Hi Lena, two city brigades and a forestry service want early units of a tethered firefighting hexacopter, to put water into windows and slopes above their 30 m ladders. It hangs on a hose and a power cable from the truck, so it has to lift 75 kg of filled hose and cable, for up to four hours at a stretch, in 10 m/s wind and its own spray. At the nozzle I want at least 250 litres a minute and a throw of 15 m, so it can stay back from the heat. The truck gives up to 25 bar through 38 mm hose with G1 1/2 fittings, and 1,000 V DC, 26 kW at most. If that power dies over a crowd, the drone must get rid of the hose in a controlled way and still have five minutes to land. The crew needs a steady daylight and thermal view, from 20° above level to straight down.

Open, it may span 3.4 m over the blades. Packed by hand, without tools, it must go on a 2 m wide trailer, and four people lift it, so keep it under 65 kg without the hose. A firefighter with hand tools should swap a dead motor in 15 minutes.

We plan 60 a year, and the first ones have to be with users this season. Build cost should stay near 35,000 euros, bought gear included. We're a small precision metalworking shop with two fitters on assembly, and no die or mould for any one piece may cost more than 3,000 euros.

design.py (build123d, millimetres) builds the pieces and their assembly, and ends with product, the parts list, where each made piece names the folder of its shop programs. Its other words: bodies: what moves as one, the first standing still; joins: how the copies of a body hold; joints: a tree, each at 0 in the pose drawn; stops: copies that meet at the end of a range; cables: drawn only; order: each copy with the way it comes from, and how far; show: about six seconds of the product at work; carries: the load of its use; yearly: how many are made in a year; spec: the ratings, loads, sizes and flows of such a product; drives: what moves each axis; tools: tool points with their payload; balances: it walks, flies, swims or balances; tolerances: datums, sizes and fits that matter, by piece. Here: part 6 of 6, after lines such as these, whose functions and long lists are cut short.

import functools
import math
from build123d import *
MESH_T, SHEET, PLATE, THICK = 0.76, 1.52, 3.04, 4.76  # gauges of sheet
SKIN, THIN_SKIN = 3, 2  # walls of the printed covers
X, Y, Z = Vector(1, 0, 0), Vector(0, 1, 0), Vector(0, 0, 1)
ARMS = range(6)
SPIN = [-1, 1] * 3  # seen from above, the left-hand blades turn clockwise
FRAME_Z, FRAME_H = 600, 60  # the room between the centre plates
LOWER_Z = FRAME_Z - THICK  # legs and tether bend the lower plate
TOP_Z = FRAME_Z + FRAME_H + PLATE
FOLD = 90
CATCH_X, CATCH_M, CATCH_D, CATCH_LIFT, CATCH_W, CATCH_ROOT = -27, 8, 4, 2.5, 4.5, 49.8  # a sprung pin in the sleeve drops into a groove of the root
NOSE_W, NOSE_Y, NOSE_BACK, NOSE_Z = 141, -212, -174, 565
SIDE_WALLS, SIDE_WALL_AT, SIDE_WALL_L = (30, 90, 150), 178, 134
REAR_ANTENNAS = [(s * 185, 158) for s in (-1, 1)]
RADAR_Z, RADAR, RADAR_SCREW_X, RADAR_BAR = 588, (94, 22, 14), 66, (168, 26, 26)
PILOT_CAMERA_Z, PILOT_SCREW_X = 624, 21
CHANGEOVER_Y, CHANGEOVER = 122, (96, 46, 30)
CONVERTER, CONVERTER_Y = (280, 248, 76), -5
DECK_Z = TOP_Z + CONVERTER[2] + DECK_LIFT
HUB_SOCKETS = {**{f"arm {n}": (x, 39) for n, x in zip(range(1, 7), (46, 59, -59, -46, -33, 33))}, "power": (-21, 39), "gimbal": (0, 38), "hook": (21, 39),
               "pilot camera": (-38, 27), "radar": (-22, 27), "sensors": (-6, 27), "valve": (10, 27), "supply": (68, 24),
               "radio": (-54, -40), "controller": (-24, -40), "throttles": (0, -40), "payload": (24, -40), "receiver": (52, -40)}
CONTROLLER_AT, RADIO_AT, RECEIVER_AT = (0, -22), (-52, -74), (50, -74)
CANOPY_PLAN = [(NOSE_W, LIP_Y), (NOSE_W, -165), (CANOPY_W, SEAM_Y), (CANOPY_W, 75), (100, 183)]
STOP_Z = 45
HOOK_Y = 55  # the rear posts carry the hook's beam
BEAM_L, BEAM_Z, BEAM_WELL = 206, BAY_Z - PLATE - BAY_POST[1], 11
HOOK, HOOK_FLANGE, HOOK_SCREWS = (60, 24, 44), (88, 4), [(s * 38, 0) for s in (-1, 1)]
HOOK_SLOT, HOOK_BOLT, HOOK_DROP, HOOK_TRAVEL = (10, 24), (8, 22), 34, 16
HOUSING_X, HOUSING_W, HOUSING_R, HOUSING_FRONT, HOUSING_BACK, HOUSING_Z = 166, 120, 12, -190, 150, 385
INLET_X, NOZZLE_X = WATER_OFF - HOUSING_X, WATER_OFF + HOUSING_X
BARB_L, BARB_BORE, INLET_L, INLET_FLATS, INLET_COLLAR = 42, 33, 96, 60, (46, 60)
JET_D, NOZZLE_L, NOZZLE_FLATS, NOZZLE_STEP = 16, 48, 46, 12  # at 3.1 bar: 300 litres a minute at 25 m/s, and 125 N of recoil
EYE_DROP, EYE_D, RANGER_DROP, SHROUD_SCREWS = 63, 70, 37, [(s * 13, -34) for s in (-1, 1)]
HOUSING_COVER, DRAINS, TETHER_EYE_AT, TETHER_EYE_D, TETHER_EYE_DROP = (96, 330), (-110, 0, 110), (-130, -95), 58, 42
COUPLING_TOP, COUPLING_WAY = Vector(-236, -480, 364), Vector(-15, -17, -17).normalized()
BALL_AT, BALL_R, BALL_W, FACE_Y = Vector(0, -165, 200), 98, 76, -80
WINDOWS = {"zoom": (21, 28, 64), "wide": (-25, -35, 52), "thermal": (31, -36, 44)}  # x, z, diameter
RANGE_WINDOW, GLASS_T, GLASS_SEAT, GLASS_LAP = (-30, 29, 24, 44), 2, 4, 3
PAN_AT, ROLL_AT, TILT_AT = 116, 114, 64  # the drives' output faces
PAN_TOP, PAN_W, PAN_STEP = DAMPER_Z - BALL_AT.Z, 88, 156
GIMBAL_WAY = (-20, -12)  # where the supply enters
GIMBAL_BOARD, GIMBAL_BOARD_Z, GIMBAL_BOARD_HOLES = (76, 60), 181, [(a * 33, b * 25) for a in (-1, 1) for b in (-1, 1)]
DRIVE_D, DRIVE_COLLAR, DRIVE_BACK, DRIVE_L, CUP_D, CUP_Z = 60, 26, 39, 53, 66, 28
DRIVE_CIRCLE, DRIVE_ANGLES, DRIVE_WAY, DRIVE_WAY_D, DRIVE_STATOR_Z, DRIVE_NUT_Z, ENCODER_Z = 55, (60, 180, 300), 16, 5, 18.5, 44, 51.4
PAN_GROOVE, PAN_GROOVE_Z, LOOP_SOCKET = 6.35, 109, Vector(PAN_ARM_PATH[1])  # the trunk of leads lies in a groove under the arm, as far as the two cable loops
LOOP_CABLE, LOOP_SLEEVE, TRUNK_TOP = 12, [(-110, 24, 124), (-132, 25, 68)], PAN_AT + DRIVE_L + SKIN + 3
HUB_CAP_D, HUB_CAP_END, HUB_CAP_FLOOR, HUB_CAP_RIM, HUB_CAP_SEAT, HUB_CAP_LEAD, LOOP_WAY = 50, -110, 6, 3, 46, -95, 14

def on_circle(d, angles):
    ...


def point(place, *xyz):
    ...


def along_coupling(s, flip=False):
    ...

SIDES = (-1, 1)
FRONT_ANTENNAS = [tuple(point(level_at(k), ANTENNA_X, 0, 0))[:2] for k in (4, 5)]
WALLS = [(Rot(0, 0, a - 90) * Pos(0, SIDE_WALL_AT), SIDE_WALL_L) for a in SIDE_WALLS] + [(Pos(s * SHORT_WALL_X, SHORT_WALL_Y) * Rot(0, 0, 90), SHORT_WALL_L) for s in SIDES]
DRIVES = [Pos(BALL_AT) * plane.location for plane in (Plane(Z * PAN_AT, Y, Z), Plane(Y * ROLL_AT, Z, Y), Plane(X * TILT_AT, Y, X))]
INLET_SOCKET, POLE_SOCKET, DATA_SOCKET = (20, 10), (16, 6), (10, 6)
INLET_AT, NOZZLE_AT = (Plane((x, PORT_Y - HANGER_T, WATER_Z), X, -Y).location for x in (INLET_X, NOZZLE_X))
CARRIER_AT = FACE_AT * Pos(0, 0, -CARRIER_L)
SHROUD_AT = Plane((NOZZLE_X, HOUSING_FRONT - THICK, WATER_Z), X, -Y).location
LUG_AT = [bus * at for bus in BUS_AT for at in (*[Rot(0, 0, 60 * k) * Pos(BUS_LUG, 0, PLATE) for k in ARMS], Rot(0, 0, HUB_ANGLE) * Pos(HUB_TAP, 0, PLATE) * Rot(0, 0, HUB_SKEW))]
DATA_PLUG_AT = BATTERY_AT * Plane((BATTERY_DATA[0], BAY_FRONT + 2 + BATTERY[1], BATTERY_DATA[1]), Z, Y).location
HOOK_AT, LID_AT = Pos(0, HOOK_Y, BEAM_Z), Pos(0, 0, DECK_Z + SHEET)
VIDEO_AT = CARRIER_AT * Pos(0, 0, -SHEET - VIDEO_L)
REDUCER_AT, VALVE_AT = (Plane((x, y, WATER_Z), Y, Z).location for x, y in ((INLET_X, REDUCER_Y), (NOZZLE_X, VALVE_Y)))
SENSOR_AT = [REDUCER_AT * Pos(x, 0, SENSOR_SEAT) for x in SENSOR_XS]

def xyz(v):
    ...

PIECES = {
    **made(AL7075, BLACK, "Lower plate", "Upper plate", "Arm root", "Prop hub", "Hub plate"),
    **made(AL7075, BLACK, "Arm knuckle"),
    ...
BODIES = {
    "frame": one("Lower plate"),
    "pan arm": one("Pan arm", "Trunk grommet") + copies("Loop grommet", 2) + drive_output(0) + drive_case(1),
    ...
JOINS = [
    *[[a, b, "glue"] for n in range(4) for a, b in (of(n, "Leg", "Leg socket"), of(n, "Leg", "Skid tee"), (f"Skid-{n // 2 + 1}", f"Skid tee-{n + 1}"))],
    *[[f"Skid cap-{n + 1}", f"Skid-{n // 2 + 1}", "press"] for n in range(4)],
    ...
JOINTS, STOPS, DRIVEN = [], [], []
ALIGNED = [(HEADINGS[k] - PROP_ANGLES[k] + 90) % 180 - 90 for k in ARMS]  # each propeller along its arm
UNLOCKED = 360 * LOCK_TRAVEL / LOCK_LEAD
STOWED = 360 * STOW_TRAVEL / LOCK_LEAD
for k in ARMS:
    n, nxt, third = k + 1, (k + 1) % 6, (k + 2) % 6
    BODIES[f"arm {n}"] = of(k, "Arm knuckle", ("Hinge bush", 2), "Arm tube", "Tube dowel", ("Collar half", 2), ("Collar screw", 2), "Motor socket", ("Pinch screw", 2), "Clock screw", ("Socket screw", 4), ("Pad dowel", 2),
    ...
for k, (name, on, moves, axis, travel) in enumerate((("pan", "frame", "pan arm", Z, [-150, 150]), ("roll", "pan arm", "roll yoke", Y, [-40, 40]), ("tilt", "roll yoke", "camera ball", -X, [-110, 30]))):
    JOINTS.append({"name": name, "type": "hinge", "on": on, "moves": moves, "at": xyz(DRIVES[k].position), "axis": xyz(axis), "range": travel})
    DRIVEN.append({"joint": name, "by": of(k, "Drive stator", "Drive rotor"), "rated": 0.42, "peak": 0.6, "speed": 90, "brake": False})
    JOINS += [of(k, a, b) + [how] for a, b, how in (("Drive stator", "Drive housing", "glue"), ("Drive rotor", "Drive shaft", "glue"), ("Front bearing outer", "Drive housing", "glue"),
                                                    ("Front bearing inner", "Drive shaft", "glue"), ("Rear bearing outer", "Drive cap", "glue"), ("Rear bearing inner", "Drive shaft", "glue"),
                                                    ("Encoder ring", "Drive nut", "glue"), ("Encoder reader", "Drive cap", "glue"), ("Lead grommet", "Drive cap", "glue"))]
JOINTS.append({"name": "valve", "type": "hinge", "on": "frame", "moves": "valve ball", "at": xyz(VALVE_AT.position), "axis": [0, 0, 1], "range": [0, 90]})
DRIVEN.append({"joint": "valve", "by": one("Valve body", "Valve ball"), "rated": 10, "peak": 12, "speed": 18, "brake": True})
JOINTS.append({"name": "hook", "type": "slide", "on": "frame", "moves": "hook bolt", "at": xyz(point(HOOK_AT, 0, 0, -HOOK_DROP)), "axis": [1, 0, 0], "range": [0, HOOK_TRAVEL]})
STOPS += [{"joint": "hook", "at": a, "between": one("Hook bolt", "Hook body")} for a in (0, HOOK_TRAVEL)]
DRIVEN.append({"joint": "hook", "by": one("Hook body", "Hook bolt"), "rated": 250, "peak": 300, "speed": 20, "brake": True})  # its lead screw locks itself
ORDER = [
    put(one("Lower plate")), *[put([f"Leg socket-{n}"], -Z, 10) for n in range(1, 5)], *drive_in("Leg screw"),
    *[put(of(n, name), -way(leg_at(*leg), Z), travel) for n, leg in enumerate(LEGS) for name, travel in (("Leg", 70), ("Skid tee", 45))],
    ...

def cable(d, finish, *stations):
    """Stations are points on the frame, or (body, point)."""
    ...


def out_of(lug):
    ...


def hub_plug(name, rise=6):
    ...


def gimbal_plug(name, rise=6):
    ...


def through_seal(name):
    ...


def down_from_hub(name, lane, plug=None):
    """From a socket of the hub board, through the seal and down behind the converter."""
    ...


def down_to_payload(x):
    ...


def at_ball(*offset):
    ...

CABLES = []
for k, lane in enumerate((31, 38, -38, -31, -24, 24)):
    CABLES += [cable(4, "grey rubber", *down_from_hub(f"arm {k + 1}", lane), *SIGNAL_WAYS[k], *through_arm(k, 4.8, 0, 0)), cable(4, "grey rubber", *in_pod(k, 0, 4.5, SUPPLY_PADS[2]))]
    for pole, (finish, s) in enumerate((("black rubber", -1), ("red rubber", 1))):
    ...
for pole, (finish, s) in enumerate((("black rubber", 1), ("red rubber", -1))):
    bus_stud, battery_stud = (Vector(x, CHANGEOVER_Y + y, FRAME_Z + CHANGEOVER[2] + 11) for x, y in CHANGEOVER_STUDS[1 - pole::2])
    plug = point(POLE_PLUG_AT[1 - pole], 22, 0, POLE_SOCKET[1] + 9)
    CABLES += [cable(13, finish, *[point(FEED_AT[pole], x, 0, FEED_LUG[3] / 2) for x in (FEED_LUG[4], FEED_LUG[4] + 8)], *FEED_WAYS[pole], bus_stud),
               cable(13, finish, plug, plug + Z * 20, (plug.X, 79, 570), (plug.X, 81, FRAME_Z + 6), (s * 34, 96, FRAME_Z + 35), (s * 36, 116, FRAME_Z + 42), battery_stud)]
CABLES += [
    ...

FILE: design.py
    # hub board's supply, avionics, stop button, and the data of battery, changeover and converter
    cable(5, "red rubber", *out_of(LUG_AT[13]), (-48, -58, 653), (-74, -20, 656), (-66, 50, 654), (-20, 100, 654), *down_from_hub("plus", 14, hub_plug("supply", 8) + Y * 2.5)[::-1]),
    cable(5, "black rubber", *out_of(LUG_AT[6]), (-74, -28, 632), (-92, 8, 644), (-76, 62, 651), (-36, 104, 654), *down_from_hub("minus", -14, hub_plug("supply", 8) - Y * 2.5)[::-1]),
    *[cable(4, "grey rubber", hub_plug(name), hub_plug(name, 16) - Y * 4, hub_plug(name, 21) - Y * 14, hub_plug(name, 18) - Y * 24, (HUB_SOCKETS[name][0], CONTROLLER_AT[1] + 12, DECK_Z + SHEET + 20))
      for name in ("controller", "throttles", "payload")],
    *[cable(4, "grey rubber", hub_plug(name), hub_plug(name, 15) - Y * 10, hub_plug(name, 8) - Y * 28, (x, y + d + 18, DECK_Z + 12), (x, y + d, DECK_Z + 11))
      for name, (x, y), d in (("radio", RADIO_AT, 26), ("receiver", RECEIVER_AT, 23))],
    cable(4, "grey rubber", *down_from_hub("power", -19)[:-1], (-22, 136, FRAME_Z + 50), (-24, 138, FRAME_Z + CHANGEOVER[2])),
    cable(4, "grey rubber", *[point(DATA_PLUG_AT, x, 0, DATA_SOCKET[1] + 4) for x in (15, 40)], (52, 76, 545), (48, 80, LOWER_Z - 8), (48, 81, FRAME_Z + 6), (46, 90, FRAME_Z + 17), (43, CHANGEOVER_Y - CHANGEOVER[1] / 2, FRAME_Z + 20)),
    cable(3, "yellow rubber", (0, CANOPY_PLAN[-1][1] - 28, TOP_Z + STOP_Z), (0, 146, TOP_Z + STOP_Z - 6), (0, 139, TOP_Z + 12), (0, 139, FRAME_Z + CHANGEOVER[2])),
    cable(3, "yellow rubber", (-10, 139, FRAME_Z + CHANGEOVER[2]), (-10, 139, TOP_Z + 10), (-10, 131, TOP_Z + 28), (-10, CONVERTER_Y + CONVERTER[1] / 2, TOP_Z + 32)),
    # antennas: the front pair over the converter and through the slots behind them, the rear pair under the plate's edge
    *[cable(3, "black rubber", (x + s * w, y, DECK_Z + 11), (s * 92, y + 14, DECK_Z + 11), (s * 92, 0, DECK_Z + 11), (s * 90, 70, DECK_Z + 16), (s * 80, 104, DECK_Z + 23), (s * 64, 119, DECK_Z + 23),
            *through_seal(f"front antenna {n}"), (s * 72, 124, DECK_Z - 19), (s * 100, 126, DECK_Z - 12), (s * 120, 110, DECK_Z - 5), (s * 124, 60, DECK_Z - 5), (s * 126, -70, DECK_Z - 5),
            (s * 140, -102, DECK_Z - 5), (s * 149, -120, DECK_Z - 18), (s * 153, -135, TOP_Z + 50), (s * 163, -150, TOP_Z + 38), (a - s * 6, b + 8, TOP_Z + 22))
      for n, s, (x, y), w, (a, b) in zip((1, 2), SIDES, (RADIO_AT, RECEIVER_AT), (30, 26), FRONT_ANTENNAS)],
    *[cable(3, "black rubber", (x + s * 11, y + d, DECK_Z + 11), (s * 72, -24, DECK_Z + 10), (s * 82, 10, DECK_Z + 10), (s * 82, 64, DECK_Z + 16), (s * 72, 100, DECK_Z + 25), (s * 57, 118, DECK_Z + 24),
            *through_seal(f"rear antenna {n}"), (s * 47, 133, TOP_Z + 36), (s * 47, 134, TOP_Z + 10), (s * 47, 133, 657), (s * 62, 124, 644),
            (s * 108, 102, 631), *[(s * u, v, FRAME_Z + FRAME_H / 2) for u, v, _ in (point(WALLS[0][0], -SIDE_WALL_L / 4, t, 0) for t in (-10, 10))], (s * 174, 146, 636), (a, b, TOP_Z - 8))
      for n, s, (x, y), d, (a, b) in zip((1, 2), SIDES, (RADIO_AT, RECEIVER_AT), (26, 23), REAR_ANTENNAS)],
    # nose and payload
    cable(4, "grey rubber", *down_from_hub("pilot camera", -9), (-72, 66, 656), (-84, -40, 651), (-30, -150, PILOT_CAMERA_Z), (0, -190, PILOT_CAMERA_Z), (0, NOSE_Y + 6, PILOT_CAMERA_Z)),
    cable(4, "grey rubber", *down_from_hub("radar", -4.5), *down_to_payload(-5), (-5, 50, 578), (0, -150, RADAR_Z - 4), (0, -200, RADAR_Z), (0, NOSE_Y - RADAR_BAR[2] + RADAR[2] - 2, RADAR_Z)),
    cable(4, "grey rubber", *down_from_hub("sensors", 0), *down_to_payload(-10), (-70, 50, 565), (-135, 15, 545), (-146, 10, 515), (-146, 8, 495), (-152, -25, 486), point(SENSOR_AT[1], 8, 0, 15)),
    cable(3, "grey rubber", point(SENSOR_AT[1], -8, 0, 15), point(REDUCER_AT, -8, 0, 44), point(SENSOR_AT[0], 8, 0, 15)),
    cable(4, "grey rubber", *down_from_hub("valve", 4.5), *down_to_payload(6), (70, 50, 565), (135, 15, 545), (146, 10, 515), (146, 8, 495), (158, -25, 486), point(VALVE_AT, 46, 12, 48)),
    cable(3, "black rubber", point(VALVE_AT, 46, 18, 44), (146, -56, 474), (130, -76, 456), (130, -96, 424), (146, -107, 402), (163, DRAINS[0], 396), (HOUSING_X, DRAINS[0], 388), (HOUSING_X, DRAINS[0] - 1, 377),
          (170, -170, 374), (NOZZLE_X, -194, 380), point(SHROUD_AT, 0, -47, 2.5), point(SHROUD_AT, 0, -RANGER_DROP, 4), point(SHROUD_AT, 0, -RANGER_DROP, 8)),
    cable(4, "grey rubber", *down_from_hub("hook", 9), *down_to_payload(11), (10, 80, 540), (10, 82, 440), (14, 82, BEAM_Z - 4), point(HOOK_AT, 18, HOOK[1] / 2, -18)),
    # gimbal
    cable(6, "black rubber", *down_from_hub("gimbal", 19), *down_to_payload(0.5), (0, 78, 540), (-4, 78, 470), (-34, 80, 436), (-62, 76, 408), (-66, HOOK_Y, 399), (-58, 20, 404), (-26, -60, 409), (-20, -150, 410), (-10, -185, 410), (0, BALL_AT.Y - 32, 410)),
    cable(5, "black rubber", (-8, BALL_AT.Y - 32, 410), at_ball(-16, -19, PAN_TOP + 11), at_ball(*GIMBAL_WAY, PAN_TOP + 3), at_ball(-20, -15, PAN_TOP - 5), gimbal_plug("supply")),
    cable(3, "black rubber", gimbal_plug("pan"), at_ball(-16, 35, GIMBAL_BOARD_Z + 4), at_ball(-8, 30, GIMBAL_BOARD_Z - 5), point(DRIVES[0], DRIVE_WAY, 0, DRIVE_L + 4), point(DRIVES[0], DRIVE_WAY, 0, 36.5)),
    # video unit's 12 V and Ethernet
    cable(3, "black rubber", at_ball(*GIMBAL_WAY, PAN_TOP - 3), at_ball(-12, -34, GIMBAL_BOARD_Z + 8), at_ball(-8, -35, GIMBAL_BOARD_Z - 2), at_ball(-4, -22, GIMBAL_BOARD_Z - 5), at_ball(0, 0, TRUNK_TOP)),
    # roll, tilt and video leads go as one trunk through the hollow pan shaft, so that the loops turn with the pan arm
    *[cable(3, "black rubber", gimbal_plug(name), at_ball(x, 36 * s, GIMBAL_BOARD_Z + 4), at_ball(x / 2, 24 * s, GIMBAL_BOARD_Z - 4), at_ball(0, 0, TRUNK_TOP))
      for name, x, s in (("roll", 6, 1), ("tilt", 18, 1), ("gyro", 2, -1))],
    cable(6, "black rubber", *[at_ball(0, 0, z) for z in (TRUNK_TOP, PAN_AT + DRIVE_L, PAN_AT + 25)],
          *[("pan arm", at_ball(*p)) for p in ((0, 0, PAN_AT), *[(LOOP_SOCKET.X * u, LOOP_SOCKET.Y * u, PAN_GROOVE_Z - 3.5) for u in (0.1, 0.5)], LOOP_SOCKET)]),
    cable(3, "black rubber", *[("pan arm", at_ball(*p)) for p in (LOOP_SOCKET, LOOP_SOCKET + Vector(0, 2, -11), (34, 110, 79), (26, 140, 68), (14, 160, 56), (3, 178, 34))],
          ("pan arm", point(DRIVES[1], DRIVE_WAY, 0, DRIVE_L + 6)), ("pan arm", point(DRIVES[1], DRIVE_WAY, 0, 36.5))),
    cable(LOOP_CABLE, "black rubber", *[("pan arm", at_ball(*p)) for p in (LOOP_SOCKET + X * 2, LOOP_SOCKET + X * 22, (76, 78, 108), (110, 80, 104), (134, 74, 80), (140, 62, 32))],
          ("roll yoke", at_ball(142, 44, 0)), ("roll yoke", at_ball(134, 22, 0)), ("roll yoke", point(DRIVES[2], DRIVE_WAY, 0, DRIVE_L + SKIN))),

    cable(3, "black rubber", *[("roll yoke", point(DRIVES[2], DRIVE_WAY, 0, z)) for z in (DRIVE_L + SKIN, 36.5)]),
    cable(LOOP_CABLE, "black rubber", *[("pan arm", at_ball(*p)) for p in (LOOP_SOCKET - X * 2, LOOP_SOCKET - X * 22, (-22, 80, 118), (-50, 74, 146), (-82, 54, 160), (-102, 32, 150), *LOOP_SLEEVE, (-120, 12, 48))],
          *[("camera ball", at_ball(*p)) for p in ((HUB_CAP_LEAD, 0, 29), (HUB_CAP_LEAD, 0, 15), (HUB_CAP_LEAD + 6, 0, 1), (-72, 1, 1), (-48, 10, 12), (-22, 20, 14))], ("camera ball", point(VIDEO_AT, -12, 14, 0))),
    *[cable(4, "grey rubber", *[("camera ball", p) for p in (point(CARRIER_AT, x, z, 0), point(CARRIER_AT, x, z, -10), point(VIDEO_AT, 0.7 * x, 0.7 * z, 10), point(VIDEO_AT, 0.7 * x, 0.7 * z, 0))])
      for x, z, *_ in (*WINDOWS.values(), RANGE_WINDOW)],
    cable(25, "black rubber", *[("pan arm", at_ball(*p)) for p in LOOP_SLEEVE]),  # the left loop's plug sleeve
    # pull cord of the coupling
    cable(3, "red rubber", *[point(along_coupling(-2), x, y, 0) for x, y in on_circle(58, range(0, 361, 45))]),
    cable(3, "red rubber", *[COUPLING_TOP + Vector(*p) for p in ((20, -8, -22), (4, -24, -58), (2, -24, -85), (14, -20, -118), (4, -24, -136), (-8, -28, -118), (2, -24, -85), (3, -24, -62))]),
]


def rotors(turns, parked=False):
    return {f"rotor {k + 1}": SPIN[k] * 360 * turns + parked * ALIGNED[k] for k in ARMS}


product = {
    "name": "Tethered firefighting hexacopter",
    "yearly": 60,
    "pieces": PIECES,
    "bodies": BODIES,
    "joins": JOINS,
    "joints": JOINTS,
    "stops": STOPS,
    "drives": DRIVEN,
    "tools": [{"on": "Hook body-1", "at": xyz(point(HOOK_AT, 0, 0, -HOOK_DROP)), "payload_kg": 75}],
    "balances": True,
    "cables": CABLES,
    "order": ORDER,
    "tolerances": {"together": [["Prop hub", "Hub plate"]]},
    "show": [
        {"move": {**rotors(3), "pan": 80, "tilt": -30}, "seconds": 1.5, "steady": True},  # spin up and search
        {"move": {**rotors(7), "pan": -70, "tilt": -60, "roll": 20}, "seconds": 1.5, "steady": True},
        {"move": {**rotors(11), "pan": 0, "tilt": 10, "roll": -20, "valve": 90}, "seconds": 1.5, "steady": True},  # aim and spray
        {"move": {**rotors(13, True), "tilt": 0, "roll": 0, "valve": 0, "hook": HOOK_TRAVEL}, "seconds": 1},  # land, and let the sling go
        {"move": {f"catch {k + 1}": CATCH_LIFT for k in ARMS}, "seconds": 0.2},  # fold for the truck
        {"move": {f"lock {k + 1}": UNLOCKED for k in ARMS}, "seconds": 0.6},
        {"move": {f"fold {k + 1}": FOLD for k in ARMS}, "seconds": 1.4},
        {"move": {f"lock {k + 1}": STOWED for k in ARMS}, "seconds": 0.4},  # lock the folded arms
    ],
    "carries": [{"on": ["Hook body-1"], "newtons": 736}, {"on": ["Inlet-1"], "newtons": 736}],
    "spec": {
        "grams": 52000,
        "volts": 1000, "watts": 26000,
        "loads": [{"on": "Motor base-1", "newtons": 360, "way": [0, 0, 1]}, {"in": "Cross pipe-1", "bar": 25}],
        "mates": [["Hose tail-2", "G1 1/2"]],
        "flows": [{"of": "water", "bar": 25, "in": xyz(point(INLET_AT, 0, 0, INLET_L)), "out": xyz(point(NOZZLE_AT, 0, 0, NOZZLE_L - 8)), "open": {"valve": 90}, "shut": {"valve": 0}, "bore": JET_D - 1}],
    },
}
